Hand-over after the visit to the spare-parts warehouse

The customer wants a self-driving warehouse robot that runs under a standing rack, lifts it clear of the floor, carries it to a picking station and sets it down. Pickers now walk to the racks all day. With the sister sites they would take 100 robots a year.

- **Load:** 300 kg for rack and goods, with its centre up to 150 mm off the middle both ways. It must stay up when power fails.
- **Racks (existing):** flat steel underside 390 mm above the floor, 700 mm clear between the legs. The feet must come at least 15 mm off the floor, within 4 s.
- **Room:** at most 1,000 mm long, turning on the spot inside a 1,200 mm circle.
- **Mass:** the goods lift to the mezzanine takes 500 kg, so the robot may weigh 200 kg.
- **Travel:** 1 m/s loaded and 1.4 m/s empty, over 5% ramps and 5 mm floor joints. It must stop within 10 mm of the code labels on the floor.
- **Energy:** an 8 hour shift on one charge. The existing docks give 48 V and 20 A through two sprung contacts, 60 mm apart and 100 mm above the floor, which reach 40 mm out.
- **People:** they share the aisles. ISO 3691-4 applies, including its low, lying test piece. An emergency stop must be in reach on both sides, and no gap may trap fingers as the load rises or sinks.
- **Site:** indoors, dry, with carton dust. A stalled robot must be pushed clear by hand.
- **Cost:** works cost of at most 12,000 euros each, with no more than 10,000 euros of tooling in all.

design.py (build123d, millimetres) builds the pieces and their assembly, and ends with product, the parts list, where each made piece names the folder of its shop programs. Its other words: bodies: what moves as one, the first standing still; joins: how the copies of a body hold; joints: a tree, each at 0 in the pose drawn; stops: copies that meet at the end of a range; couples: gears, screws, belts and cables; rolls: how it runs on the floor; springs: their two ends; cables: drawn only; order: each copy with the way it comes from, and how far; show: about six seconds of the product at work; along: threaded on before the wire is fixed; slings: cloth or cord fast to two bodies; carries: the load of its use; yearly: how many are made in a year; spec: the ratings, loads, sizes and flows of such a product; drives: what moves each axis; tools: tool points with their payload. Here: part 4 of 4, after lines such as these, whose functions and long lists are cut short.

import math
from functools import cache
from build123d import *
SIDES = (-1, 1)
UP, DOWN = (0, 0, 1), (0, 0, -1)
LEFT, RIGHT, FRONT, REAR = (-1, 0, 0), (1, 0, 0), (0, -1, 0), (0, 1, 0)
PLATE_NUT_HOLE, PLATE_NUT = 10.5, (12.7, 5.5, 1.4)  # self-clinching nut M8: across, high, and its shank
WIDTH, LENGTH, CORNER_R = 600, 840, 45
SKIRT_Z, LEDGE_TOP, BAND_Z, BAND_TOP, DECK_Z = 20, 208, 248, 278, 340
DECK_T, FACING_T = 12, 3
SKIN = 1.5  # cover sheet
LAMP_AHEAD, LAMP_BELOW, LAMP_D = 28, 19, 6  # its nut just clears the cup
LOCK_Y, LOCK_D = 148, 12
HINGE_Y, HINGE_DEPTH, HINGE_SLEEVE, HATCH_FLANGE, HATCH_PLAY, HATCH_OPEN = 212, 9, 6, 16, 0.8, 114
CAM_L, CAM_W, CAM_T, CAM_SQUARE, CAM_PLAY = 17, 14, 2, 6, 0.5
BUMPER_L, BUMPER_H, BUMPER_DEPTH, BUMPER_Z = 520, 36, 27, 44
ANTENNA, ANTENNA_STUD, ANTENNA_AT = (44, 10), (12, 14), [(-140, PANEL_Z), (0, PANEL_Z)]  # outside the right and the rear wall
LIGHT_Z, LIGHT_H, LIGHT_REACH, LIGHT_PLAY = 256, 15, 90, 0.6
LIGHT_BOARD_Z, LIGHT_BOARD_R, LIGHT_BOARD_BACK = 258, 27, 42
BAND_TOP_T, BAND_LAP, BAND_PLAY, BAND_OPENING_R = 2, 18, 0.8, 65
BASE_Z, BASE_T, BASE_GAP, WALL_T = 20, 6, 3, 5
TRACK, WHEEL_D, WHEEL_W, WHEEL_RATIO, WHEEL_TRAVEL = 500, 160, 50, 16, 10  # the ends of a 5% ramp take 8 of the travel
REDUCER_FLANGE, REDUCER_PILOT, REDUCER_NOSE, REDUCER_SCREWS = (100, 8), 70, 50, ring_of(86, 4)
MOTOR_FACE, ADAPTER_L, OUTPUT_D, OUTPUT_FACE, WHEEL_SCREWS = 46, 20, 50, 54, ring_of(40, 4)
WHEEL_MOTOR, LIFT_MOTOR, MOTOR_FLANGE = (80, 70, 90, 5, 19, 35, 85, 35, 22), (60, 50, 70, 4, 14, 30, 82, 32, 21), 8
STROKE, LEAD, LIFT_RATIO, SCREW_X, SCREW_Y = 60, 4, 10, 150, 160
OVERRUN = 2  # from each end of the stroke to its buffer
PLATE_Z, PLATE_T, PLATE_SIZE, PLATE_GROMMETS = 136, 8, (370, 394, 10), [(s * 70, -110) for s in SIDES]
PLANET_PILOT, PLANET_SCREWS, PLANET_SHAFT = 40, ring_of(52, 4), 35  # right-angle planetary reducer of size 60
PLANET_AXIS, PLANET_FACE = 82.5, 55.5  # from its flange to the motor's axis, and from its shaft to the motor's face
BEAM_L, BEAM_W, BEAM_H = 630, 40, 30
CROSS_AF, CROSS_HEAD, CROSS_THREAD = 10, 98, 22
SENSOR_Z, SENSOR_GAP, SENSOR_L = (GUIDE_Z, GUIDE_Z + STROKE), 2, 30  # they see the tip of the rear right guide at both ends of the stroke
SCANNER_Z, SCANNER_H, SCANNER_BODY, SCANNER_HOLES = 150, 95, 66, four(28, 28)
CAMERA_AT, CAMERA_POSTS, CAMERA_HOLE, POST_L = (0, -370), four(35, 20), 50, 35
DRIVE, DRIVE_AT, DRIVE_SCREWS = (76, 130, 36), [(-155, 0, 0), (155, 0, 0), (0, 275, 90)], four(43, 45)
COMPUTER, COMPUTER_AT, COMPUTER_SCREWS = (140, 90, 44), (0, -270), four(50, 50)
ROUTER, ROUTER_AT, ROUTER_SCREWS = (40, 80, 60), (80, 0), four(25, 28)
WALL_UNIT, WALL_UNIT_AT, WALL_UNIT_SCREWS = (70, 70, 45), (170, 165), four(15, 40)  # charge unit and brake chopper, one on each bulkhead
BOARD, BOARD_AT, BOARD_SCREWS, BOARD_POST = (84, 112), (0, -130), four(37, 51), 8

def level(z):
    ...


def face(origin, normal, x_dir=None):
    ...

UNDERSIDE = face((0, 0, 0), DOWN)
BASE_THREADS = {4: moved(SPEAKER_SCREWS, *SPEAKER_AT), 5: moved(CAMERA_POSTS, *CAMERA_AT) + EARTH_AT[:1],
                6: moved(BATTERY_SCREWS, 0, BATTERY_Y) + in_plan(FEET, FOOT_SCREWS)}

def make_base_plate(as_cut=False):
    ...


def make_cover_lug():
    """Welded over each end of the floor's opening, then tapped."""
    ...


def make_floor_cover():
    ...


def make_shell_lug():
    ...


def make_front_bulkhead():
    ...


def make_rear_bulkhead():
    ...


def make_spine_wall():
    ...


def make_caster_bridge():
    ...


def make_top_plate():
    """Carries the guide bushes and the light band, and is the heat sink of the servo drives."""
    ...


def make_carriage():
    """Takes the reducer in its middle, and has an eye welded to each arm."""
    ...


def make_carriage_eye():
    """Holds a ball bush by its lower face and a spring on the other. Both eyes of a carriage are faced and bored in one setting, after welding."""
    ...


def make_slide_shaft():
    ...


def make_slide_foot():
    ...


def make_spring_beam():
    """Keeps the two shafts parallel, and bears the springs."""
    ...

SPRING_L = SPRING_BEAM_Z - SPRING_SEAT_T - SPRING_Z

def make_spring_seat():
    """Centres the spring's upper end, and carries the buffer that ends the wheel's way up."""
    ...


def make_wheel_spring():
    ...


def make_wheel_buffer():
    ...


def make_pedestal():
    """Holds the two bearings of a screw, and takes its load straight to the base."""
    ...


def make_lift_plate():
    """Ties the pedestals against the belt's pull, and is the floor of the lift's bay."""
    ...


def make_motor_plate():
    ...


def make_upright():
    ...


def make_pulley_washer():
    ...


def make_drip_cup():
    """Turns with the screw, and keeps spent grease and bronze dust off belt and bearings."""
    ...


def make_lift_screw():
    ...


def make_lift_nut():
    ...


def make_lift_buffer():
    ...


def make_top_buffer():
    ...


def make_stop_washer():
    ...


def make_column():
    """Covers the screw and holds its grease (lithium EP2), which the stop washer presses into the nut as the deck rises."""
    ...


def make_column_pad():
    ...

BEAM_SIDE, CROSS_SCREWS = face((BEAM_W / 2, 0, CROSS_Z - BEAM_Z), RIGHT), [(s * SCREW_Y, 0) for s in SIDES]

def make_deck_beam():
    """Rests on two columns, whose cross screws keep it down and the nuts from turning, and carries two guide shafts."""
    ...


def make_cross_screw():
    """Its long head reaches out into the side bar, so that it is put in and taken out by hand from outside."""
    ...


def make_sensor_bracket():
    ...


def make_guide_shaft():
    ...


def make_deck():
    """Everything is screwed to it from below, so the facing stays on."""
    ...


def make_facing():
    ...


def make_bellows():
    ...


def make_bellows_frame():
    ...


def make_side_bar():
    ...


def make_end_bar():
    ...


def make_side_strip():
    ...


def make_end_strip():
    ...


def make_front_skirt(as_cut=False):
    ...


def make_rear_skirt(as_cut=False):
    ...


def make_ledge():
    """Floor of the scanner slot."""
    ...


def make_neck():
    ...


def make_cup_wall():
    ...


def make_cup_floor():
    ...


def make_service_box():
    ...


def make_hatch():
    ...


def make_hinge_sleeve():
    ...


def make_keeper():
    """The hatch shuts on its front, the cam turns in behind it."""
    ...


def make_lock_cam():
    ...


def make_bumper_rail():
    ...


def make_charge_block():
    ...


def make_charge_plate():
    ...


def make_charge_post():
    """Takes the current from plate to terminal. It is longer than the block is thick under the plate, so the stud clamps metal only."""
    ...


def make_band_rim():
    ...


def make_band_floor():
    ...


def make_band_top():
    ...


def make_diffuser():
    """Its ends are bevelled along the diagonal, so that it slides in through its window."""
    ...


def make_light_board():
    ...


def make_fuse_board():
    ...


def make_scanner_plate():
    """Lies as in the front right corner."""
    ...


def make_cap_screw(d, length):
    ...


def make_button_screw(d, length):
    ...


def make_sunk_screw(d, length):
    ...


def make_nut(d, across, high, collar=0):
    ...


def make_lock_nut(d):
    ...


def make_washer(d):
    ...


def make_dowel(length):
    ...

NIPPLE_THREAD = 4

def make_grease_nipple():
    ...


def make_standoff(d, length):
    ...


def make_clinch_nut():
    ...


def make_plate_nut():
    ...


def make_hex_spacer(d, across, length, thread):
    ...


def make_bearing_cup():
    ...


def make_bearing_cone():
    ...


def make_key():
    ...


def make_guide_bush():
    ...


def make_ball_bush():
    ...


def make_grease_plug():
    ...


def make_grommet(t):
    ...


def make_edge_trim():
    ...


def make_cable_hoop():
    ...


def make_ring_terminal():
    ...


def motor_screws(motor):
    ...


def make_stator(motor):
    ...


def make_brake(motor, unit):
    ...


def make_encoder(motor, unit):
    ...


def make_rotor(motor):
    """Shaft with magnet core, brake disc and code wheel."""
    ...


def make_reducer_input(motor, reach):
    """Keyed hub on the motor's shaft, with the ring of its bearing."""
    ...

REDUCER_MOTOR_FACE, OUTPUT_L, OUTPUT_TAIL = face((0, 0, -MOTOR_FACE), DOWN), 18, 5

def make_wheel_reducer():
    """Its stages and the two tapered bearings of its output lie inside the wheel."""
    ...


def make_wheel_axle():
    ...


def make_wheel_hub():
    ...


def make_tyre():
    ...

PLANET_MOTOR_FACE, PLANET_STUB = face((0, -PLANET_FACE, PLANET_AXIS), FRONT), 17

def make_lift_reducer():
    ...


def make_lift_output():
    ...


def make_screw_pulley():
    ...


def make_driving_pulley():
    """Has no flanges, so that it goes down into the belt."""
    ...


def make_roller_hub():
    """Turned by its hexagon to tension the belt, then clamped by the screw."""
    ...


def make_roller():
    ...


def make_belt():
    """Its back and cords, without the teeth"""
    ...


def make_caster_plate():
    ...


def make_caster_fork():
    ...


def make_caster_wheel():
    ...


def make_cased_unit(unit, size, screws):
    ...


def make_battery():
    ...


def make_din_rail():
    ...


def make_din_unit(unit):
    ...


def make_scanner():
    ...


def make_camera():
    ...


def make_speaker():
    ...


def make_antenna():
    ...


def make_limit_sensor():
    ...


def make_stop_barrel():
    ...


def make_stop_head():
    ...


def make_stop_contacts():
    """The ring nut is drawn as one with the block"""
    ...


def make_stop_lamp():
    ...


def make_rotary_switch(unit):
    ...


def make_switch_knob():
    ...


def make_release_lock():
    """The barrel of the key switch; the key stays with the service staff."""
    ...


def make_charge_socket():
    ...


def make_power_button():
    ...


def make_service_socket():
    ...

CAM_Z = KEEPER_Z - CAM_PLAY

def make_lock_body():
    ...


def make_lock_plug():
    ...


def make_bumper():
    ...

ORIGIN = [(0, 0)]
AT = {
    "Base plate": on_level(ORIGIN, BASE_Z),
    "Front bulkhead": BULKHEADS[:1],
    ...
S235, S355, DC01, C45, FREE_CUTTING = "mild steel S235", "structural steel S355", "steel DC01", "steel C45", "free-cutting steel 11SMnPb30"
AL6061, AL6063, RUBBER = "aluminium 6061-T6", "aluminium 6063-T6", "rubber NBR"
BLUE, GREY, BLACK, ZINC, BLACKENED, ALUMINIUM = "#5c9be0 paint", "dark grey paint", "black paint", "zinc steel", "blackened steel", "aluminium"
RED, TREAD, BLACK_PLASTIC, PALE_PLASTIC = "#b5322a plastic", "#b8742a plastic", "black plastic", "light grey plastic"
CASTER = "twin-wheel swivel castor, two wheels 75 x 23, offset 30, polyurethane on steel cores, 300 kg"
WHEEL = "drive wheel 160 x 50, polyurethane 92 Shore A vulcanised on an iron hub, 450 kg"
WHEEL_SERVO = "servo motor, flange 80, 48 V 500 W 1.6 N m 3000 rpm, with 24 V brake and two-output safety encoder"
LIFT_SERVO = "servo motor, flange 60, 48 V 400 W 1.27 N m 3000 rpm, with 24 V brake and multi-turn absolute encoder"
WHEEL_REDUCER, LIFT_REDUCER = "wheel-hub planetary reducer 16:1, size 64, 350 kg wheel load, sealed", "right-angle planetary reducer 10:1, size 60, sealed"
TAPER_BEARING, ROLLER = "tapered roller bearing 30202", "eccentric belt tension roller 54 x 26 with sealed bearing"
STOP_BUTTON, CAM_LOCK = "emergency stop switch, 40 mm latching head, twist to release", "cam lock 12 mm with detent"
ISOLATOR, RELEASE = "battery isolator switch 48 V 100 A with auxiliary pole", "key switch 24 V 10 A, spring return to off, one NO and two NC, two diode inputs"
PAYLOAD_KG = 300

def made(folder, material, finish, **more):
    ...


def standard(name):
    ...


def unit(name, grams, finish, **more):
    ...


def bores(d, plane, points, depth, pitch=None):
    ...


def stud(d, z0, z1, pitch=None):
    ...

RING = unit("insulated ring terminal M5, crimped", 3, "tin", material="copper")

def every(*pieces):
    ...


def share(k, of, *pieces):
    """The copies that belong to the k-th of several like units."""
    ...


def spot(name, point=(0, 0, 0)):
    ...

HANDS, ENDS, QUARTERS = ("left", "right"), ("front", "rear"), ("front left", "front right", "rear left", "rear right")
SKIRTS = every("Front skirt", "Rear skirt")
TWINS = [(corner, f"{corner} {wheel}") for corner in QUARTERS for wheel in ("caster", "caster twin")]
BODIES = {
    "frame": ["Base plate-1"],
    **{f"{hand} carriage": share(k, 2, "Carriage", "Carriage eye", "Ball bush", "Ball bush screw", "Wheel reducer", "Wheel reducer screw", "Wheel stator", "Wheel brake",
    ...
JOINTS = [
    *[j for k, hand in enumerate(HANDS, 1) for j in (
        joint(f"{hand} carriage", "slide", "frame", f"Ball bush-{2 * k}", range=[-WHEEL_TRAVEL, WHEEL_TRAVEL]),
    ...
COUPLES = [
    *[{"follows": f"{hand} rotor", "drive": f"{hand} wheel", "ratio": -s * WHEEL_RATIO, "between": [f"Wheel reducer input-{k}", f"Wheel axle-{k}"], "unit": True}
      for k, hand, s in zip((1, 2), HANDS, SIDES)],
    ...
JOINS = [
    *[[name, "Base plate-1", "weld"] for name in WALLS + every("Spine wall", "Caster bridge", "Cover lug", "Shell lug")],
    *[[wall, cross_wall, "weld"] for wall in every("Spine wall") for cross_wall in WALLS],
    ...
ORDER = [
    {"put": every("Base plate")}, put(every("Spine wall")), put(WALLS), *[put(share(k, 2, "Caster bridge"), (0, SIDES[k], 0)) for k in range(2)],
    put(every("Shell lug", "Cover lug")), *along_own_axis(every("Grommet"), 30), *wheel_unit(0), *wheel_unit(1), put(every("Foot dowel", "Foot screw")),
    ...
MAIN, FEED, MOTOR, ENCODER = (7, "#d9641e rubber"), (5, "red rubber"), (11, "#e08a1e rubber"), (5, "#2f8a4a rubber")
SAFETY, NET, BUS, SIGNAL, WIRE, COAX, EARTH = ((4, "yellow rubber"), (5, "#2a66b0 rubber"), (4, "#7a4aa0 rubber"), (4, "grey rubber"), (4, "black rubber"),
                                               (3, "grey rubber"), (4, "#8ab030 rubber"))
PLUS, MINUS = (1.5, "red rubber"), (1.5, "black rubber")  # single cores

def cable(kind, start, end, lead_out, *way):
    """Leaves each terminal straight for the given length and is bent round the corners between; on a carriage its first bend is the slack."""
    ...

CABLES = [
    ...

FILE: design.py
    cable(FEED, "Breaker-1: aux", "Converter-1: in", 17, 17),
    # Charging
    cable(FEED, "Charge terminal-1: barrel", "Charge unit-1: dock a", 25, (124, 397, 143), 6),
    cable(FEED, "Charge terminal-2: barrel", "Charge unit-1: dock b", 16, (126, 396, 134), 3),
    cable(MAIN, "Charge socket-1: tail", "Charge unit-1: cord", 92, 18),
    cable(MAIN, "Charge unit-1: battery", "Isolator-1: charge", 9, 6),
    # Motors with their brakes, encoders and limit sensors
    cable(MOTOR, "Wheel brake-1: motor", "Servo drive-1: motor", 57, (-100, -110, 274), 35),
    cable(ENCODER, "Wheel encoder-1: signal", "Servo drive-1: encoder", 44, (-62, -120, 73), (-62, -98, 271), 23),
    cable(SAFETY, "Wheel encoder-1: speed", "Safety controller-1: speed 1", 3, (-63, -260, 60), 25),
    cable(MOTOR, "Wheel brake-2: motor", "Servo drive-2: motor", 57, (78, -110, 264), 35),
    cable(ENCODER, "Wheel encoder-2: signal", "Servo drive-2: encoder", 47, (73, -102, 119), (73, -101, 300), 26),
    cable(SAFETY, "Wheel encoder-2: speed", "Safety controller-1: speed 2", 14, (-55, -67, 66), (-66, -244, 65), 11),
    cable(MOTOR, "Lift brake-1: motor", "Servo drive-3: motor", 42, (121, 66, 302), 46),
    cable(ENCODER, "Lift encoder-1: signal", "Servo drive-3: encoder", 17, (100, 15, 312), (100, 284, 312), 25),
    cable(SIGNAL, "Limit sensor-1: tail", "Servo drive-3: limit 1", 13, (123, 335, SENSOR_Z[0]), (123, 284, 210), 37),
    cable(SIGNAL, "Limit sensor-2: tail", "Servo drive-3: limit 2", 14, (120, 336, SENSOR_Z[1]), 44),
    # 24 V
    cable(FEED, "Converter-1: out", "Fuse board-1: in", 24, (-85, -280, 227), (-85, -280, 255), (-85, -203, 255), 17),
    cable(FEED, "Fuse board-1: computer", "Computer-1: supply", 17, (-98, -203, 280), 18),
    cable(FEED, "Fuse board-1: safety", "Safety controller-1: supply", 28, (-104, -198, 267), 72),
    cable(FEED, "Fuse board-1: router", "Router-1: supply", 16, 152),
    cable(FEED, "Fuse board-1: drives", "Servo drive-1: logic a", 32, (-2, -218, 274), (-2, -91, 274), 16),
    cable(FEED, "Servo drive-1: logic b", "Servo drive-3: logic a", 44, (-127, -119, 305), (-127, 302, 305), (91, 302, 305), 16),
    cable(FEED, "Servo drive-3: logic b", "Servo drive-2: logic a", 3, (103, 302, 263), (103, -91, 263), (165, -91, 263), 16),
    # Brakes: their switched supply, and the release by key
    cable(WIRE, "Fuse board-1: brakes", "Contactor-1: aux in", 42, (84, -309, 259), 14),
    cable(WIRE, "Contactor-1: aux out", "Contactor-2: aux in", 14, 14),
    cable(WIRE, "Contactor-2: aux out", "Servo drive-2: brake a", 19, (117, -325, 120), (117, -306, 293), (117, 88, 293), 13),
    cable(WIRE, "Servo drive-2: brake b", "Servo drive-3: brake a", 61, (127, 136, 296), (127, 279, 296), (-88, 279, 296), 13),
    cable(WIRE, "Servo drive-3: brake b", "Servo drive-1: brake a", 3, (-104, 290, 274), (-104, 125, 274), 50),
    cable(WIRE, "Battery-1: aux", "Isolator-1: aux in", 13, (-63, 330, 213), (172, 330, 213), 27),
    cable(WIRE, "Isolator-1: aux out", "Brake release-1: in", 13, (123, 362, 153), (123, 400, 153), (-132, 400, 153), (-132, 351, 153), 24),
    cable(WIRE, "Release socket-1: tail", "Brake release-1: portable", 37, 14),
    cable(WIRE, "Brake release-1: out", "Servo drive-1: release a", 79, (-108, 296, 253), (-108, 142, 258), 63),
    cable(WIRE, "Servo drive-1: release b", "Servo drive-2: release a", 61, (-127, 201, 291), (182, 201, 291), 62),
    # Corner lamps, wired as a ring
    cable(SIGNAL, "Computer-1: lamps", "Fuse board-1: lamp control", 14, (-94, -274, 257), (-77, -60, 261), 14),
    cable(SIGNAL, "Fuse board-1: front lamps", "Light board-1: a", 25, (-100, -104, 272), (-100, -299, 272), 34),
    cable(SIGNAL, "Light board-1: b", "Light board-2: a", 5, (-185, -368, 272), (189, -368, 272), 5),
    cable(SIGNAL, "Fuse board-1: rear lamps", "Light board-3: b", 10, (-16, -54, 279), (-106, -54, 279), (-106, 305, 279), 28),
    cable(SIGNAL, "Light board-3: a", "Light board-4: b", 5, (-185, 368, 272), (184, 368, 272), 5),
    cable(SIGNAL, "Light board-2: b", "Light board-4: a", 6, (248, -304, 272), (248, 305, 272), 5),
    # Safety circuits
    cable(SAFETY, "Safety controller-1: stops a", "Stop contacts-1: a", 14, (-219, -283, 209), 16),
    cable(SAFETY, "Stop contacts-1: b", "Stop contacts-2: a", 14, (-221, -197, 166), (-199, -193, 167), (-199, 193, 167), (-222, 196, 168), 14),
    cable(SAFETY, "Stop contacts-2: b", "Brake release-1: a", 67, 25),
    cable(SAFETY, "Brake release-1: b", "Stop contacts-4: a", 13, (-143, 362, 183), (-143, 397, 183), (204, 397, 183), 31),
    cable(SAFETY, "Stop contacts-4: b", "Stop contacts-3: a", 11, (220, 269, 158), (223, 197, 161), (199, 194, 158), (199, -191, 158), (221, -195, 162),
          (221, -242, 162), 14),
    cable(SAFETY, "Stop contacts-3: b", "Safety controller-1: stops b", 14, (221, -311, 154), (3, -311, 154), (-95, -352, 154), 14),
    cable(PLUS, "Stop contacts-1: plus", "Stop lamp-1: plus", 7, (-270, -311, 131), 14),
    cable(MINUS, "Stop contacts-1: minus", "Stop lamp-1: minus", 7, (-267, -311, 131), 17),
    cable(PLUS, "Stop contacts-2: plus", "Stop lamp-2: plus", 7, (-270, 255, 131), 14),
    cable(MINUS, "Stop contacts-2: minus", "Stop lamp-2: minus", 7, (-267, 255, 131), 17),
    cable(PLUS, "Stop contacts-3: plus", "Stop lamp-3: plus", 7, (270, -311, 131), 14),
    cable(MINUS, "Stop contacts-3: minus", "Stop lamp-3: minus", 7, (256, -311, 131), 28),
    cable(PLUS, "Stop contacts-4: plus", "Stop lamp-4: plus", 7, (270, 255, 131), 14),
    cable(MINUS, "Stop contacts-4: minus", "Stop lamp-4: minus", 7, (267, 255, 131), 17),
    cable(WIRE, "Bumper-1: plug", "Safety controller-1: edge 1", 53, 14),
    cable(WIRE, "Bumper-2: plug", "Safety controller-1: edge 2", 138, (125, 267, 225), (-102, 267, 225), (-102, 267, 254), (-104, 99, 254), (-121, -291, 265), 25),
    cable(SAFETY, "Scanner-1: safety", "Safety controller-1: scan 1", 16, (183, -323, 234), 38),
    cable(SAFETY, "Scanner-2: safety", "Safety controller-1: scan 2", 7, (-190, 281, 173), (-227, 281, 173), (-227, 193, 173), (-202, 192, 171), (-202, -189, 171),
          (-222, -194, 171), (-222, -256, 171), (-222, -256, 201), (-119, -257, 209), 14),
    cable(WIRE, "Safety controller-1: coil 1", "Contactor-1: coil", 15, 34),
    cable(WIRE, "Safety controller-1: coil 2", "Contactor-2: coil", 12, (-92, -356, 178), 25),
    cable(WIRE, "Safety controller-1: precharge", "Precharge relay-1: coil", 14, 64),
    cable(SAFETY, "Safety controller-1: torque", "Servo drive-1: torque a", 9, (-95, -269, 252), (-84, 109, 267), (-164, 109, 267), 3),
    cable(SAFETY, "Servo drive-1: torque b", "Servo drive-3: torque a", 17, (-100, 93, 258), 25),
    cable(SAFETY, "Servo drive-3: torque b", "Servo drive-2: torque a", 14, (-89, 194, 258), (115, 194, 258), (115, 124, 258), 49),
    # CAN
    cable(BUS, "Computer-1: can", "Servo drive-1: can a", 27, (-114, 79, 281), (-174, 89, 281), 14),
    cable(BUS, "Servo drive-1: can b", "Servo drive-3: can a", 5, (-183, 99, 274), (-96, 99, 263), 20),
    cable(BUS, "Servo drive-3: can b", "Servo drive-2: can a", 14, (-89, 194, 282), (111, 194, 282), 26),
    cable(BUS, "Servo drive-2: can b", "Charge unit-1: can a", 11, (111, 92, 273), (108, 259, 266), (108, 259, 233), (185, 259, 233), (192, 279, 230), 14),
    cable(BUS, "Charge unit-1: can b", "Battery-1: data", 41, 43),
    # Ethernet and radio
    cable(NET, "Computer-1: safety", "Safety controller-1: net", 18, 23),
    cable(NET, "Computer-1: net", "Router-1: net", 16, (96, -224, 278), 3),
    cable(NET, "Computer-1: camera", "Camera-1: net", 19, (99, -292, 242), (99, -292, 90), 64),
    cable(NET, "Computer-1: scan 1", "Scanner-1: net", 18, (98, -287, 195), 7),
    cable(NET, "Router-1: scan 2", "Scanner-2: net", 7, (82, 193, 269), (-109, 193, 269), (-109, 307, 269), (-109, 307, 206), 11),
    cable(NET, "Router-1: service", "Service socket-1: tail", 66, (89, 258, 267), (89, 258, 228), (-216, 258, 228), (-216, 258, 157), 22),
    cable(COAX, "Router-1: aerial 1", "Antenna-1: tail", 14, (94, 257, 263), (94, 257, 204), (229, 257, 204), (229, 193, 160), (210, 193, 160), 76),
    cable(COAX, "Router-1: aerial 2", "Antenna-2: tail", 5, (82, 276, 263), (82, 276, 204), (82, 407, 204), 11),
    # Speaker, start and reset button, and bonding strap
    cable(WIRE, "Computer-1: speaker", "Speaker-1: in", 16, (-85, -280, 189), (-85, -332, 189), (-85, -332, 79), 14),
    cable(SIGNAL, "Power button-1: start", "Battery-1: wake", 33, (-219, 253, 166), 63),
    cable(SIGNAL, "Power button-1: reset", "Safety controller-1: reset", 53, (-199, -193, 153), (-222, -195, 161), (-222, -351, 161), 14),
    cable(EARTH, "Earth terminal-1: barrel", "Earth terminal-2: barrel", 14, (88, -302, 29), (105, -298, 253), (105, -224, 253), 8),
]


if __name__ == "__main__":
    assembly = Compound(children=[
        *[place * make_base_plate() for place in AT["Base plate"]],  # Base plate
        *[place * make_front_bulkhead() for place in AT["Front bulkhead"]],  # Front bulkhead
        *[place * make_rear_bulkhead() for place in AT["Rear bulkhead"]],  # Rear bulkhead
        *[place * make_spine_wall() for place in AT["Spine wall"]],  # Spine wall
        *[place * make_caster_bridge() for place in AT["Caster bridge"]],  # Caster bridge
        *[place * make_cover_lug() for place in AT["Cover lug"]],  # Cover lug
        *[place * make_floor_cover() for place in AT["Floor cover"]],  # Floor cover
        *[place * make_button_screw(4, 6) for place in AT["Floor screw"]],  # Floor screw
        *[place * make_shell_lug() for place in AT["Shell lug"]],  # Shell lug
        *[place * make_grommet(WALL_T) for place in AT["Grommet"]],  # Grommet
        *[place * make_caster_plate() for place in AT["Caster plate"]],  # Caster plate
        *[place * make_caster_fork() for place in AT["Caster fork"]],  # Caster fork
        *[place * make_caster_wheel() for place in AT["Caster wheel"]],  # Caster wheel
        *[place * make_cap_screw(8, 20) for place in AT["Caster screw"]],  # Caster screw
        *[place * make_lock_nut(8) for place in AT["Caster nut"]],  # Caster nut
        *[place * make_carriage() for place in AT["Carriage"]],  # Carriage
        *[place * make_carriage_eye() for place in AT["Carriage eye"]],  # Carriage eye
        *[place * make_ball_bush() for place in AT["Ball bush"]],  # Ball bush
        *[place * make_cap_screw(5, 12) for place in AT["Ball bush screw"]],  # Ball bush screw
        *[place * make_slide_shaft() for place in AT["Slide shaft"]],  # Slide shaft
        *[place * make_slide_foot() for place in AT["Slide foot"]],  # Slide foot
        *[place * make_sunk_screw(8, 25) for place in AT["Slide screw"]],  # Slide screw
        *[place * make_spring_beam() for place in AT["Spring beam"]],  # Spring beam
        *[place * make_spring_seat() for place in AT["Spring seat"]],  # Spring seat
        *[place * make_wheel_spring() for place in AT["Wheel spring"]],  # Wheel spring
        *[place * make_wheel_buffer() for place in AT["Wheel buffer"]],  # Wheel buffer
        *[place * make_dowel(20) for place in AT["Foot dowel"]],  # Foot dowel
        *[place * make_cap_screw(6, 20) for place in AT["Foot screw"]],  # Foot screw
        *[place * make_wheel_reducer() for place in AT["Wheel reducer"]],  # Wheel reducer
        *[place * make_wheel_axle() for place in AT["Wheel axle"]],  # Wheel axle
        *[place * make_reducer_input(WHEEL_MOTOR, MOTOR_FACE - OUTPUT_TAIL - 0.2) for place in AT["Wheel reducer input"]],  # Wheel reducer input
        *[place * make_cap_screw(6, 20) for place in AT["Wheel reducer screw"]],  # Wheel reducer screw
        *[place * make_stator(WHEEL_MOTOR) for place in AT["Wheel stator"]],  # Wheel stator
        *[place * make_rotor(WHEEL_MOTOR) for place in AT["Wheel rotor"]],  # Wheel rotor
        *[place * make_brake(WHEEL_MOTOR, "Wheel brake") for place in AT["Wheel brake"]],  # Wheel brake
        *[place * make_encoder(WHEEL_MOTOR, "Wheel encoder") for place in AT["Wheel encoder"]],  # Wheel encoder
        *[place * make_cap_screw(5, 20) for place in AT["Wheel motor screw"]],  # Wheel motor screw
        *[place * make_wheel_hub() for place in AT["Wheel hub"]],  # Wheel hub
        *[place * make_tyre() for place in AT["Tyre"]],  # Tyre
        *[place * make_cap_screw(6, 16) for place in AT["Wheel screw"]],  # Wheel screw
        *[place * make_lift_plate() for place in AT["Lift plate"]],  # Lift plate
        *[place * make_grommet(PLATE_T) for place in AT["Plate grommet"]],  # Plate grommet
        *[place * make_pedestal() for place in AT["Pedestal"]],  # Pedestal
        *[place * make_cap_screw(5, 16) for place in AT["Pedestal screw"]],  # Pedestal screw
        *[place * make_sunk_screw(5, 16) for place in AT["Base screw"]],  # Base screw
        *[place * make_bearing_cup() for place in AT["Bearing cup"]],  # Bearing cup
        *[place * make_bearing_cone() for place in AT["Bearing cone"]],  # Bearing cone
        *[place * make_washer(12) for place in AT["Bearing washer"]],  # Bearing washer
        *[place * make_lock_nut(12) for place in AT["Bearing nut"]],  # Bearing nut
        *[place * make_lift_screw() for place in AT["Lift screw"]],  # Lift screw
        *[place * make_key() for place in AT["Key"]],  # Key
        *[place * make_screw_pulley() for place in AT["Screw pulley"]],  # Screw pulley
        *[place * make_drip_cup() for place in AT["Drip cup"]],  # Drip cup
        *[place * make_belt() for place in AT["Belt"]],  # Belt
        *[place * make_roller_hub() for place in AT["Roller hub"]],  # Roller hub
        *[place * make_roller() for place in AT["Roller"]],  # Roller
        *[place * make_cap_screw(8, 60) for place in AT["Roller screw"]],  # Roller screw
        *[place * make_upright() for place in AT["Upright"]],  # Upright
        *[place * make_motor_plate() for place in AT["Motor plate"]],  # Motor plate
        *[place * make_cap_screw(8, 60) for place in AT["Tie screw"]],  # Tie screw
        *[place * make_plate_nut() for place in AT["Plate nut"]],  # Plate nut
        *[place * make_lift_reducer() for place in AT["Lift reducer"]],  # Lift reducer
        *[place * make_lift_output() for place in AT["Lift output"]],  # Lift output
        *[place * make_reducer_input(LIFT_MOTOR, PLANET_FACE - PLANET_STUB / 2 - 0.2) for place in AT["Lift reducer input"]],  # Lift reducer input
        *[place * make_sunk_screw(5, 16) for place in AT["Lift reducer screw"]],  # Lift reducer screw
        *[place * make_driving_pulley() for place in AT["Driving pulley"]],  # Driving pulley
        *[place * make_pulley_washer() for place in AT["Pulley washer"]],  # Pulley washer
        *[place * make_cap_screw(5, 16) for place in AT["Pulley screw"]],  # Pulley screw
        *[place * make_stator(LIFT_MOTOR) for place in AT["Lift stator"]],  # Lift stator
        *[place * make_rotor(LIFT_MOTOR) for place in AT["Lift rotor"]],  # Lift rotor
        *[place * make_brake(LIFT_MOTOR, "Lift brake") for place in AT["Lift brake"]],  # Lift brake
        *[place * make_encoder(LIFT_MOTOR, "Lift encoder") for place in AT["Lift encoder"]],  # Lift encoder
        *[place * make_cap_screw(4, 16) for place in AT["Lift motor screw"]],  # Lift motor screw
        *[place * make_lift_buffer() for place in AT["Lift buffer"]],  # Lift buffer
        *[place * make_lift_nut() for place in AT["Lift nut"]],  # Lift nut
        *[place * make_top_buffer() for place in AT["Top buffer"]],  # Top buffer
        *[place * make_stop_washer() for place in AT["Stop washer"]],  # Stop washer
        *[place * make_cap_screw(6, 12) for place in AT["Stop screw"]],  # Stop screw
        *[place * make_column() for place in AT["Column"]],  # Column
        *[place * make_grease_nipple() for place in AT["Grease nipple"]],  # Grease nipple
        *[place * make_cap_screw(5, 16) for place in AT["Nut screw"]],  # Nut screw
        *[place * make_column_pad() for place in AT["Column pad"]],  # Column pad
        *[place * make_sensor_bracket() for place in AT["Sensor bracket"]],  # Sensor bracket
        *[place * make_cap_screw(4, 10) for place in AT["Bracket screw"]],  # Bracket screw
        *[place * make_limit_sensor() for place in AT["Limit sensor"]],  # Limit sensor
        *[place * make_nut(12, 18, 6) for place in AT["Sensor nut"]],  # Sensor nut
        *[place * make_deck_beam() for place in AT["Deck beam"]],  # Deck beam
        *[place * make_cross_screw() for place in AT["Cross screw"]],  # Cross screw
        *[place * make_guide_shaft() for place in AT["Guide shaft"]],  # Guide shaft
        *[place * make_sunk_screw(8, 25) for place in AT["Guide screw"]],  # Guide screw
        *[place * make_guide_bush() for place in AT["Guide bush"]],  # Guide bush
        *[place * make_cap_screw(5, 16) for place in AT["Bush screw"]],  # Bush screw
        *[place * make_deck() for place in AT["Deck"]],  # Deck
        *[place * make_dowel(20) for place in AT["Deck dowel"]],  # Deck dowel
        *[place * make_cap_screw(8, 40) for place in AT["Deck screw"]],  # Deck screw
        *[place * make_facing() for place in AT["Facing"]],  # Facing
        *[place * make_bellows() for place in AT["Bellows"]],  # Bellows
        *[place * make_bellows_frame() for place in AT["Bellows frame"]],  # Bellows frame
        *[place * make_cap_screw(4, 12) for place in AT["Frame screw"]],  # Frame screw
        *[place * make_side_bar() for place in AT["Side bar"]],  # Side bar
        *[place * make_end_bar() for place in AT["End bar"]],  # End bar
        *[place * make_sunk_screw(4, 30) for place in AT["Bar screw"]],  # Bar screw
        *[place * make_side_strip() for place in AT["Side strip"]],  # Side strip
        *[place * make_end_strip() for place in AT["End strip"]],  # End strip
        *[place * make_button_screw(4, 12) for place in AT["Strip screw"]],  # Strip screw
        *[place * make_top_plate() for place in AT["Top plate"]],  # Top plate
        *[place * make_washer(5) for place in AT["Top washer"]],  # Top washer
        *[place * make_cap_screw(5, 16) for place in AT["Top screw"]],  # Top screw
        *[place * make_edge_trim() for place in AT["Edge trim"]],  # Edge trim
        *[place * make_cable_hoop() for place in AT["Cable hoop"]],  # Cable hoop
        *[place * make_cap_screw(4, 10) for place in AT["Hoop screw"]],  # Hoop screw
        *[place * make_battery() for place in AT["Battery"]],  # Battery
        *[place * make_cap_screw(6, 8) for place in AT["Battery screw"]],  # Battery screw
        *[place * make_din_rail() for place in AT["DIN rail"]],  # DIN rail
        *[place * make_button_screw(5, 8) for place in AT["DIN screw"]],  # DIN screw
        *[place * make_din_unit("Breaker") for place in AT["Breaker"]],  # Breaker
        *[place * make_din_unit("Contactor") for place in AT["Contactor"]],  # Contactor
        *[place * make_din_unit("Precharge relay") for place in AT["Precharge relay"]],  # Precharge relay
        *[place * make_din_unit("Power block") for place in AT["Power block"]],  # Power block
        *[place * make_din_unit("Converter") for place in AT["Converter"]],  # Converter
        *[place * make_din_unit("Safety controller") for place in AT["Safety controller"]],  # Safety controller
        *[place * make_cased_unit("Brake chopper", WALL_UNIT, tuple(WALL_UNIT_SCREWS)) for place in AT["Brake chopper"]],  # Brake chopper
        *[place * make_cased_unit("Charge unit", WALL_UNIT, tuple(WALL_UNIT_SCREWS)) for place in AT["Charge unit"]],  # Charge unit
        *[place * make_cap_screw(4, 8) for place in AT["Wall screw"]],  # Wall screw
        *[place * make_cased_unit("Servo drive", DRIVE, tuple(DRIVE_SCREWS)) for place in AT["Servo drive"]],  # Servo drive
        *[place * make_cased_unit("Computer", COMPUTER, tuple(COMPUTER_SCREWS)) for place in AT["Computer"]],  # Computer
        *[place * make_cased_unit("Router", ROUTER, tuple(ROUTER_SCREWS)) for place in AT["Router"]],  # Router
        *[place * make_cap_screw(4, 10) for place in AT["Unit screw"]],  # Unit screw
        *[place * make_fuse_board() for place in AT["Fuse board"]],  # Fuse board
        *[place * make_hex_spacer(3, 5.5, BOARD_POST, 6) for place in AT["Board spacer"]],  # Board spacer
        *[place * make_cap_screw(3, 6) for place in AT["Fuse board screw"]],  # Fuse board screw
        *[place * make_antenna() for place in AT["Antenna"]],  # Antenna
        *[place * make_nut(12, 18, 6) for place in AT["Antenna nut"]],  # Antenna nut
        *[place * make_ring_terminal() for place in AT["Earth terminal"]],  # Earth terminal
        *[place * make_button_screw(5, 8) for place in AT["Earth screw"]],  # Earth screw
        *[place * make_camera() for place in AT["Camera"]],  # Camera
        *[place * make_hex_spacer(5, 8, POST_L, 5) for place in AT["Camera post"]],  # Camera post
        *[place * make_cap_screw(5, 10) for place in AT["Camera screw"]],  # Camera screw
        *[place * make_speaker() for place in AT["Speaker"]],  # Speaker
        *[place * make_cap_screw(4, 8) for place in AT["Speaker screw"]],  # Speaker screw
        *[place * make_scanner() for place in AT["Scanner"]],  # Scanner
        *[place * make_scanner_plate() for place in AT["Scanner plate"]],  # Scanner plate
        *[place * make_cap_screw(5, 12) for place in AT["Scanner screw"]],  # Scanner screw
        *[place * make_cap_screw(6, 10) for place in AT["Shelf screw"]],  # Shelf screw
        *[place * make_front_skirt() for place in AT["Front skirt"]],  # Front skirt
        *[place * make_rear_skirt() for place in AT["Rear skirt"]],  # Rear skirt
        *[place * make_ledge() for place in AT["Ledge"]],  # Ledge
        *[place * make_neck() for place in AT["Neck"]],  # Neck
        *[place * make_grease_plug() for place in AT["Grease plug"]],  # Grease plug
        *[place * make_button_screw(5, 8) for place in AT["Ledge screw"]],  # Ledge screw
        *[place * make_cup_wall() for place in AT["Cup wall"]],  # Cup wall
        *[place * make_cup_floor() for place in AT["Cup floor"]],  # Cup floor
        *[place * make_stop_barrel() for place in AT["Stop barrel"]],  # Stop barrel
        *[place * make_stop_head() for place in AT["Stop head"]],  # Stop head
        *[place * make_stop_contacts() for place in AT["Stop contacts"]],  # Stop contacts
        *[place * make_stop_lamp() for place in AT["Stop lamp"]],  # Stop lamp
        *[place * make_nut(LAMP_D, 8, 2) for place in AT["Lamp nut"]],  # Lamp nut
        *[place * make_service_box() for place in AT["Service box"]],  # Service box
        *[place * make_keeper() for place in AT["Keeper"]],  # Keeper
        *[place * make_hatch() for place in AT["Hatch"]],  # Hatch
        *[place * make_hinge_sleeve() for place in AT["Hinge sleeve"]],  # Hinge sleeve
        *[place * make_cap_screw(4, 55) for place in AT["Hinge screw"]],  # Hinge screw
        *[place * make_lock_nut(4) for place in AT["Hinge nut"]],  # Hinge nut
        *[place * make_lock_body() for place in AT["Lock body"]],  # Lock body
        *[place * make_lock_plug() for place in AT["Lock plug"]],  # Lock plug
        *[place * make_nut(LOCK_D, 16, 3) for place in AT["Lock nut"]],  # Lock nut
        *[place * make_lock_cam() for place in AT["Lock cam"]],  # Lock cam
        *[place * make_button_screw(4, 6) for place in AT["Cam screw"]],  # Cam screw
        *[place * make_power_button() for place in AT["Power button"]],  # Power button
        *[place * make_service_socket() for place in AT["Service socket"]],  # Service socket
        *[place * make_nut(12, 18, 6) for place in AT["Service nut"]],  # Service nut
        *[place * make_clinch_nut() for place in AT["Clinch nut"]],  # Clinch nut
        *[place * make_bumper_rail() for place in AT["Bumper rail"]],  # Bumper rail
        *[place * make_button_screw(4, 8) for place in AT["Rail screw"]],  # Rail screw
        *[place * make_button_screw(4, 12) for place in AT["Lug screw"]],  # Lug screw
        *[place * make_bumper() for place in AT["Bumper"]],  # Bumper
        *[place * make_charge_block() for place in AT["Charge block"]],  # Charge block
        *[place * make_charge_plate() for place in AT["Charge plate"]],  # Charge plate
        *[place * make_sunk_screw(5, 30) for place in AT["Charge stud"]],  # Charge stud

        *[place * make_charge_post() for place in AT["Charge post"]],  # Charge post
        *[place * make_ring_terminal() for place in AT["Charge terminal"]],  # Charge terminal
        *[place * make_lock_nut(5) for place in AT["Terminal nut"]],  # Terminal nut
        *[place * make_button_screw(4, 20) for place in AT["Charge block screw"]],  # Charge block screw
        *[place * make_rotary_switch("Isolator") for place in AT["Isolator"]],  # Isolator
        *[place * make_switch_knob() for place in AT["Isolator knob"]],  # Isolator knob
        *[place * make_rotary_switch("Brake release") for place in AT["Brake release"]],  # Brake release
        *[place * make_release_lock() for place in AT["Release lock"]],  # Release lock
        *[place * make_service_socket() for place in AT["Release socket"]],  # Release socket
        *[place * make_nut(12, 18, 6) for place in AT["Release nut"]],  # Release nut
        *[place * make_charge_socket() for place in AT["Charge socket"]],  # Charge socket
        *[place * make_button_screw(4, 10) for place in AT["Panel screw"]],  # Panel screw
        *[place * make_band_floor() for place in AT["Band floor"]],  # Band floor
        *[place * make_band_rim() for place in AT["Band rim"]],  # Band rim
        *[place * make_button_screw(4, 10) for place in AT["Band screw"]],  # Band screw
        *[place * make_standoff(4, BAND_TOP - BAND_TOP_T - BAND_Z) for place in AT["Band standoff"]],  # Band standoff
        *[place * make_band_top() for place in AT["Band top"]],  # Band top
        *[place * make_diffuser() for place in AT["Diffuser"]],  # Diffuser
        *[place * make_standoff(3, LIGHT_Z - BAND_Z) for place in AT["Diffuser standoff"]],  # Diffuser standoff
        *[place * make_cap_screw(3, 20) for place in AT["Diffuser screw"]],  # Diffuser screw
        *[place * make_light_board() for place in AT["Light board"]],  # Light board
        *[place * make_standoff(3, LIGHT_BOARD_Z - BAND_Z) for place in AT["Light standoff"]],  # Light standoff
        *[place * make_cap_screw(3, 6) for place in AT["Light screw"]],  # Light screw
    ])

product = {
    "name": "Lifting warehouse robot, 300 kg",
    "yearly": 100,
    "pieces": {
        "Base plate": made("base_plate", S355, GREY, threads=[t for d, points in BASE_THREADS.items() for t in bores(d, level(BASE_T), points, BASE_T)]),
        "Front bulkhead": made("front_bulkhead", S235, GREY),
        "Rear bulkhead": made("rear_bulkhead", S235, GREY),
        "Spine wall": made("spine_wall", S235, GREY),
        "Caster bridge": made("caster_bridge", S235, GREY),
        "Cover lug": made("cover_lug", S235, GREY),
        "Floor cover": made("floor_cover", DC01, GREY),
        "Floor screw": standard("ISO7380 M4x6"),
        "Shell lug": made("shell_lug", S235, GREY),
        "Grommet": unit("open grommet 30 x 24 for 5 mm plate", 4, "black rubber", material="rubber"),
        "Caster plate": unit(CASTER, 460, ZINC),
        "Caster fork": unit(CASTER, 440, ZINC),
        "Caster wheel": unit(CASTER, 285, TREAD),
        "Caster screw": standard("ISO4762 M8x20"),
        "Caster nut": standard("ISO7040 M8"),
        "Carriage": made("carriage", S235, ZINC),
        "Carriage eye": made("carriage_eye", S235, ZINC),
        "Ball bush": unit("linear ball bearing LMK20LUU, 20 x 32 x 80, square flange, sealed", 260, "steel"),
        "Ball bush screw": standard("ISO4762 M5x12"),
        "Slide shaft": made("slide_shaft", "hardened shaft steel", "steel"),
        "Slide foot": made("slide_foot", AL6061, ALUMINIUM),
        "Slide screw": standard("ISO10642 M8x25"),
        "Spring beam": made("spring_beam", AL6061, ALUMINIUM),
        "Spring seat": made("spring_seat", AL6061, ALUMINIUM),
        "Wheel spring": made("wheel_spring", "spring steel", BLACKENED),
        "Wheel buffer": made("wheel_buffer", RUBBER, "black rubber"),
        "Foot dowel": standard("ISO2338 6x20"),
        "Foot screw": standard("ISO4762 M6x20"),
        "Wheel reducer": unit(WHEEL_REDUCER, 2100, "steel", threads=bores(6, level(0), REDUCER_SCREWS, REDUCER_FLANGE[1]) + bores(5, REDUCER_MOTOR_FACE, motor_screws(WHEEL_MOTOR), 14)),
        "Wheel axle": unit(WHEEL_REDUCER, 600, "steel", threads=bores(6, level(OUTPUT_FACE), WHEEL_SCREWS, 12)),
        "Wheel reducer input": unit(WHEEL_REDUCER, 150, "steel"),
        "Wheel reducer screw": standard("ISO4762 M6x20"),
        "Wheel stator": unit(WHEEL_SERVO, 1500, BLACK),
        "Wheel rotor": unit(WHEEL_SERVO, 650, "steel"),
        "Wheel brake": unit(WHEEL_SERVO, 600, ALUMINIUM),
        "Wheel encoder": unit(WHEEL_SERVO, 120, BLACK_PLASTIC),
        "Wheel motor screw": standard("ISO4762 M5x20"),
        "Wheel hub": unit(WHEEL, 2000, GREY, material="cast iron"),
        "Tyre": unit(WHEEL, 280, TREAD),
        "Wheel screw": standard("ISO4762 M6x16"),
        "Lift plate": made("lift_plate", AL6061, ALUMINIUM),
        "Plate grommet": unit("open grommet 30 x 24 for 8 mm plate", 5, "black rubber", material="rubber"),
        "Pedestal": made("pedestal", AL6061, ALUMINIUM),
        "Pedestal screw": standard("ISO4762 M5x16"),
        "Base screw": standard("ISO10642 M5x16"),
        "Bearing cup": unit(TAPER_BEARING, 18, "steel"),
        "Bearing cone": unit(TAPER_BEARING, 35, "steel"),
        "Bearing washer": standard("ISO7089 M12"),
        "Bearing nut": standard("ISO7040 M12"),
        "Lift screw": made("lift_screw", C45, "steel"),
        "Key": unit("parallel key DIN 6885 A 5 x 5 x 18", 3, "steel", material=C45),
        "Screw pulley": unit("timing pulley HTD 22-8M-20 with flanges, bore 15 H7 with keyway", 170, ALUMINIUM, material=AL6061),
        "Drip cup": made("drip_cup", AL6061, ALUMINIUM),
        "Belt": unit("timing belt HTD 1760-8M-20, glass cords", 200, "black rubber", material="rubber CR"),
        "Roller hub": unit(ROLLER, 190, ZINC),
        "Roller": unit(ROLLER, 170, "steel"),
        "Roller screw": standard("ISO4762 M8x60"),
        "Upright": made("upright", FREE_CUTTING, BLACKENED),
        "Motor plate": made("motor_plate", AL6061, ALUMINIUM),
        "Tie screw": standard("ISO4762 M8x60"),
        "Plate nut": unit("self-clinching nut M8 with knurled clinch ring", 4, ZINC, threads=bores(8, level(PLATE_NUT[1]), ORIGIN, sum(PLATE_NUT[1:]))),
        "Lift reducer": unit(LIFT_REDUCER, 1400, ALUMINIUM, threads=bores(5, UNDERSIDE, PLANET_SCREWS, 10) + bores(4, PLANET_MOTOR_FACE, motor_screws(LIFT_MOTOR), 14)),
        "Lift output": unit(LIFT_REDUCER, 200, "steel", threads=bores(5, face((0, 0, -PLANET_SHAFT), DOWN), ORIGIN, 14)),
        "Lift reducer input": unit(LIFT_REDUCER, 80, "steel"),
        "Lift reducer screw": standard("ISO10642 M5x16"),
        "Driving pulley": unit("timing pulley HTD 22-8M-20, bore 14 H7 with keyway", 420, BLACKENED, material=C45),
        "Pulley washer": made("pulley_washer", S235, ZINC),
        "Pulley screw": standard("ISO4762 M5x16"),
        "Lift stator": unit(LIFT_SERVO, 900, BLACK),
        "Lift rotor": unit(LIFT_SERVO, 380, "steel"),
        "Lift brake": unit(LIFT_SERVO, 400, ALUMINIUM),
        "Lift encoder": unit(LIFT_SERVO, 80, BLACK_PLASTIC),
        "Lift motor screw": standard("ISO4762 M4x16"),
        "Lift buffer": made("lift_buffer", RUBBER, "black rubber"),
        "Lift nut": made("lift_nut", "phosphor bronze", "bronze"),
        "Top buffer": made("top_buffer", RUBBER, "black rubber"),
        "Stop washer": made("stop_washer", S235, ZINC),
        "Stop screw": standard("ISO4762 M6x12"),
        "Column": made("column", AL6061, ALUMINIUM),
        "Grease nipple": unit("grease nipple DIN 71412 A M6, short thread", 2, ZINC, threads=stud(6, 0, -NIPPLE_THREAD)),
        "Nut screw": standard("ISO4762 M5x16"),
        "Column pad": made("column_pad", RUBBER, "black rubber"),
        "Sensor bracket": made("sensor_bracket", DC01, ZINC),
        "Bracket screw": standard("ISO4762 M4x10"),
        "Limit sensor": unit("inductive sensor M12, 4 mm, 24 V PNP", 25, "nickel", threads=stud(12, 0, -SENSOR_L, 1)),
        "Sensor nut": standard("ISO4035 M12x1"),
        "Deck beam": made("deck_beam", AL6061, ALUMINIUM, threads=bores(6, BEAM_SIDE.offset(-BEAM_W / 2), CROSS_SCREWS, BEAM_W / 2)),
        "Cross screw": made("cross_screw", FREE_CUTTING, ZINC, threads=stud(6, CROSS_THREAD - BEAM_W, -BEAM_W)),
        "Guide shaft": made("guide_shaft", "hardened shaft steel", "steel"),
        "Guide screw": standard("ISO10642 M8x25"),
        "Guide bush": unit("self-aligning plain linear bearing 20 x 32 x 42, polymer liner, square centre flange", 75, ALUMINIUM),
        "Bush screw": standard("ISO4762 M5x16"),
        "Deck": made("deck", AL6061, "#c4c2b6 paint"),
        "Deck dowel": standard("ISO2338 6x20"),
        "Deck screw": standard("ISO4762 M8x40"),
        "Facing": made("facing", RUBBER, "#28282a rubber"),
        "Bellows": unit("lift-table bellows 594 x 834, six folds, PVC-coated polyester", 1100, "#0d0d0e plastic", material="fabric"),
        "Bellows frame": made("bellows_frame", DC01, ZINC),
        "Frame screw": standard("ISO4762 M4x12"),
        "Side bar": made("side_bar", AL6063, ALUMINIUM),
        "End bar": made("end_bar", AL6063, ALUMINIUM),
        "Bar screw": standard("ISO10642 M4x30"),
        "Side strip": made("side_strip", S235, BLACK),
        "End strip": made("end_strip", S235, BLACK),
        "Strip screw": standard("ISO7380 M4x12"),
        "Top plate": made("top_plate", AL6061, ALUMINIUM),
        "Top washer": standard("ISO7089 M5"),
        "Top screw": standard("ISO4762 M5x16"),
        "Edge trim": unit("edge trim for 10 mm plate, 200 long", 8, "black rubber", material="rubber EPDM"),
        "Cable hoop": unit("screw-down cable hoop 40 x 40", 8, BLACK_PLASTIC, material="PA6"),
        "Hoop screw": standard("ISO4762 M4x10"),
        "Battery": unit("LiFePO4 battery pack 48 V 40 Ah, 16 cells, with 80 A main fuse, BMS protection, thermistor, shunt and fused 24 V outlet", 19000, "#27496d paint"),
        "Battery screw": standard("ISO4762 M6x8"),
        "DIN rail": unit("top-hat rail 35 x 7.5, EN 60715", 85, ZINC, material=DC01),
        "DIN screw": standard("ISO7380 M5x8"),
        "Breaker": unit("DC circuit breaker, two-pole, 63 A with 10 A branch fuse", 260, PALE_PLASTIC),
        "Contactor": unit("DC contactor 48 V 80 A, 24 V coil, mirror contact and force-guided NO auxiliary contact", 450, PALE_PLASTIC),
        "Precharge relay": unit("precharge relay 48 V with 22 ohm 25 W resistor, 24 V coil", 90, PALE_PLASTIC),
        "Power block": unit("distribution block, two-pole, 100 A", 150, PALE_PLASTIC),
        "Converter": unit("DC-DC converter 48 V to 24 V 240 W", 700, ALUMINIUM),
        "Safety controller": unit("two-channel safety controller with speed monitor, 24 V 6 W", 420, "yellow plastic"),
        "Brake chopper": unit("brake chopper 48 V with 3 ohm 100 W resistor", 380, ALUMINIUM),
        "Charge unit": unit("charge switch unit 48 V 20 A, two interlocked contactors with 25 A fuses, CANopen", 350, BLACK),
        "Wall screw": standard("ISO4762 M4x8"),
        "Servo drive": unit("servo drive 48 V 15 A, 48 A peak, 24 V logic, CANopen, safe torque off, brake output with its own supply input", 400, BLACK),
        "Computer": unit("navigation and motion computer with inertial sensor, 24 V 20 W", 750, ALUMINIUM),
        "Router": unit("Wi-Fi router with Ethernet switch, 24 V 5 W", 260, BLACK),
        "Unit screw": standard("ISO4762 M4x10"),
        "Fuse board": made("fuse_board", "FR4", "green plastic"),
        "Board spacer": unit("hexagon spacer M3 x 8, male-female", 2, "brass", threads=stud(3, 0, -6) + bores(3, level(BOARD_POST), ORIGIN, BOARD_POST - 1)),
        "Fuse board screw": standard("ISO4762 M3x6"),
        "Antenna": unit("Wi-Fi puck antenna 2.4 and 5 GHz for metal panels, M12 stud", 45, BLACK_PLASTIC, threads=stud(ANTENNA_STUD[0], 0, -ANTENNA_STUD[1], 1)),
        "Antenna nut": standard("ISO4035 M12x1"),
        "Earth terminal": RING,
        "Earth screw": standard("ISO7380 M5x8"),
        "Camera": unit("floor code camera with ring light, 24 V 4 W", 220, BLACK),
        "Camera post": unit("hexagon spacer M5 x 35, male-female", 14, ZINC, threads=stud(5, 0, -5) + bores(5, level(POST_L), ORIGIN, 10)),
        "Camera screw": standard("ISO4762 M5x10"),
        "Speaker": unit("loudspeaker 50 mm, 8 ohm 5 W", 110, BLACK_PLASTIC),
        "Speaker screw": standard("ISO4762 M4x8"),
        "Scanner": unit("safety laser scanner 270 degrees, 24 V 6 W", 800, "#0d0d0e plastic", threads=bores(5, UNDERSIDE, SCANNER_HOLES, 9)),
        "Scanner plate": made("scanner_plate", S235, ZINC),
        "Scanner screw": standard("ISO4762 M5x12"),
        "Shelf screw": standard("ISO4762 M6x10"),
        "Front skirt": made("front_skirt", DC01, BLUE),
        "Rear skirt": made("rear_skirt", DC01, BLUE),
        "Ledge": made("ledge", DC01, BLUE),
        "Neck": made("neck", DC01, BLUE),
        "Grease plug": unit("blind grommet 20 for 1.5 mm sheet", 2, "black rubber", material="rubber"),
        "Ledge screw": standard("ISO7380 M5x8"),
        "Cup wall": made("cup_wall", S235, BLUE),
        "Cup floor": made("cup_floor", DC01, BLUE),
        "Stop barrel": unit(STOP_BUTTON, 18, BLACK_PLASTIC, threads=stud(22, 0, -14, 1.5)),
        "Stop head": unit(STOP_BUTTON, 14, RED),
        "Stop contacts": unit("contact block with ring nut, two NC and one NO, 24 V 6 A", 35, BLACK_PLASTIC, threads=bores(22, level(-SKIN), ORIGIN, 16 - SKIN, 1.5)),
        "Stop lamp": unit("panel LED indicator 6 mm with resistor, 24 V", 2, "#30405a plastic", threads=stud(LAMP_D, 0, -16, 0.5)),
        "Lamp nut": unit("panel nut M6 x 0.5, 2 thick", 0.4, "nickel", threads=bores(LAMP_D, level(2), ORIGIN, 2, 0.5)),
        "Service box": made("service_box", DC01, BLUE),
        "Keeper": made("keeper", S235, BLUE),
        "Hatch": made("hatch", DC01, BLUE),
        "Hinge sleeve": made("hinge_sleeve", "stainless steel 304", "stainless steel"),
        "Hinge screw": standard("ISO4762 M4x55"),
        "Hinge nut": standard("ISO10511 M4"),
        "Lock body": unit(CAM_LOCK, 8, "chrome", threads=stud(LOCK_D, 0, CAM_Z + 0.1, 1)),
        "Lock plug": unit(CAM_LOCK, 5, "chrome", threads=bores(4, face((0, 0, CAM_Z - CAM_T + 0.1), DOWN), ORIGIN, 7.4)),
        "Lock nut": unit("panel nut M12 x 1, 3 thick", 3, "nickel", threads=bores(LOCK_D, level(3), ORIGIN, 3, 1)),
        "Lock cam": made("lock_cam", DC01, ZINC),
        "Cam screw": standard("ISO7380 M4x6"),
        "Power button": unit("lit push button 12 mm, 24 V, start and reset", 12, "stainless steel", threads=stud(12, 0, -22, 1)),
        "Service socket": unit("M12 Ethernet panel socket", 15, "nickel", threads=stud(12, 0, -22, 1)),
        "Service nut": standard("ISO4035 M12x1"),
        "Clinch nut": standard("CLINCH M4"),
        "Bumper rail": made("bumper_rail", AL6063, ALUMINIUM),
        "Rail screw": standard("ISO7380 M4x8"),
        "Lug screw": standard("ISO7380 M4x12"),
        "Bumper": unit("safety edge 36 x 27 x 520, EPDM with switch strip and M8 plug, 24 V", 330, "#131417 rubber", material="rubber EPDM"),
        "Charge block": made("charge_block", "phenolic laminate", "#4a2c1a plastic"),
        "Charge plate": made("charge_plate", "copper", "nickel"),
        "Charge stud": standard("ISO10642 M5x30"),
        "Charge post": made("charge_post", "brass C360", "nickel"),
        "Charge terminal": RING,
        "Terminal nut": standard("ISO7040 M5"),
        "Charge block screw": standard("ISO7380 M4x20"),
        "Isolator": unit(ISOLATOR, 140, "yellow plastic"),
        "Isolator knob": unit(ISOLATOR, 20, RED),
        "Brake release": unit(RELEASE, 90, PALE_PLASTIC),
        "Release lock": unit(RELEASE, 20, "chrome"),
        "Release socket": unit("M12 panel socket, A-coded, four poles, 24 V 4 A", 15, "nickel", threads=stud(12, 0, -22, 1)),
        "Release nut": standard("ISO4035 M12x1"),
        "Charge socket": unit("panel socket for the hand charger, two poles and pilot, 30 A", 40, BLACK_PLASTIC),
        "Panel screw": standard("ISO7380 M4x10"),
        "Band floor": made("band_floor", DC01, BLUE),
        "Band rim": made("band_rim", DC01, BLUE),
        "Band screw": standard("ISO7380 M4x10"),
        "Band standoff": standard("STANDOFF M4x28"),
        "Band top": made("band_top", DC01, BLUE),
        "Diffuser": made("diffuser", "acrylic", "#e6fff0 plastic"),
        "Diffuser standoff": standard("STANDOFF M3x8"),
        "Diffuser screw": standard("ISO4762 M3x20"),
        "Light board": made("light_board", "FR4", "green plastic"),
        "Light standoff": standard("STANDOFF M3x10"),
        "Light screw": standard("ISO4762 M3x6"),
    },
    "bodies": BODIES,
    "joins": JOINS,
    "joints": JOINTS,
    "couples": COUPLES,
    "stops": [
        {"joint": "lift", "at": -OVERRUN, "between": ["Lift nut-1", "Lift buffer-1"]},
        {"joint": "lift", "at": STROKE + OVERRUN, "between": ["Lift nut-1", "Top buffer-1"]},
        *[{"joint": f"{hand} carriage", "at": s * WHEEL_TRAVEL, "between": [share(k, 2, "Ball bush")[0], buffer]}
          for k, hand in enumerate(HANDS) for s, buffer in zip(SIDES, share(k, 2, "Wheel buffer"))],
        {"joint": "hatch", "at": 0, "between": ["Hatch-1", "Keeper-1"]},
        {"joint": "hatch", "at": HATCH_OPEN, "between": ["Hatch-1", SKIRTS[0]]},
    ],
    "springs": [{"copy": name, "from": [f"{hand} carriage", spot(name)], "to": ["frame", spot(name, (0, 0, SPRING_L))]}
                for k, hand in enumerate(HANDS) for name in share(k, 2, "Wheel spring")],
    "slings": [["Bellows-1", "frame", "deck"]],
    "rolls": {"along": list(FRONT), "wheels": [[f"{hand} wheel", f"Tyre-{k}"] for k, hand in enumerate(HANDS, 1)]
              + [[wheel, f"Caster wheel-{k}"] for k, (_, wheel) in enumerate(TWINS, 1)]},
    "drives": [
        # 1.6 N m x 16 x 0.9 at 187.5 rpm, which is 1.57 m/s; laden it runs at 1 m/s, and speeds up and corners at 0.5 m/s2
        *[{"joint": f"{hand} wheel", "by": [f"Wheel stator-{k}", f"Wheel rotor-{k}"], "rated": 23, "peak": 60, "speed": 1125, "brake": True} for k, hand in enumerate(HANDS, 1)],
        # 1.27 N m x 10 x 0.9 x 0.96 for the belt, on self-locking screws of 35% and 4 mm lead, at 300 rpm
        {"joint": "lift", "by": ["Lift stator-1", "Lift rotor-1"], "rated": 6000, "peak": 12000, "speed": 20, "brake": True},
    ],
    "tools": [{"on": "Facing-1", "at": [0, 0, DECK_Z + DECK_T + FACING_T], "payload_kg": PAYLOAD_KG}],
    "carries": [{"on": ["Facing-1"], "newtons": 9.81 * PAYLOAD_KG}],
    "cables": CABLES,
    "order": ORDER,
    "show": [
        {"light": True, "seconds": 0.3},
        {"move": {"roll": 400}, "seconds": 0.9},
        {"move": {"lift": STROKE}, "seconds": 3},
        {"move": {"roll": 900}, "seconds": 1.2},
        {"move": {"lift": 0}, "seconds": 3},
    ],
    "spec": {
        "grams": 152000,
        "size": [LENGTH + 2 * BUMPER_DEPTH, WIDTH, DECK_Z + DECK_T + FACING_T],
        # 80% of 51.2 V x 40 Ah is 1638 Wh: 9 hours with every 24 V load on (134 W) and laden travel half the time (49 W), and about 12 in usual work
        "volts": 48, "run_hours": 8,
        "flows": [{"of": "grease", "in": spot(nipple, (0, 0, 8)), "out": spot(nipple, (0, 0, -NIPPLE_THREAD - 1.5)), "bore": 1.5} for nipple in every("Grease nipple")],
        # The payload, well off centre toward the front and toward the rear
        "loads": [{"on": "Facing-1", "newtons": 9.81 * PAYLOAD_KG, "way": list(DOWN), "at": [s * 150, s * 150, DECK_Z + DECK_T + FACING_T]} for s in SIDES],
    },
}
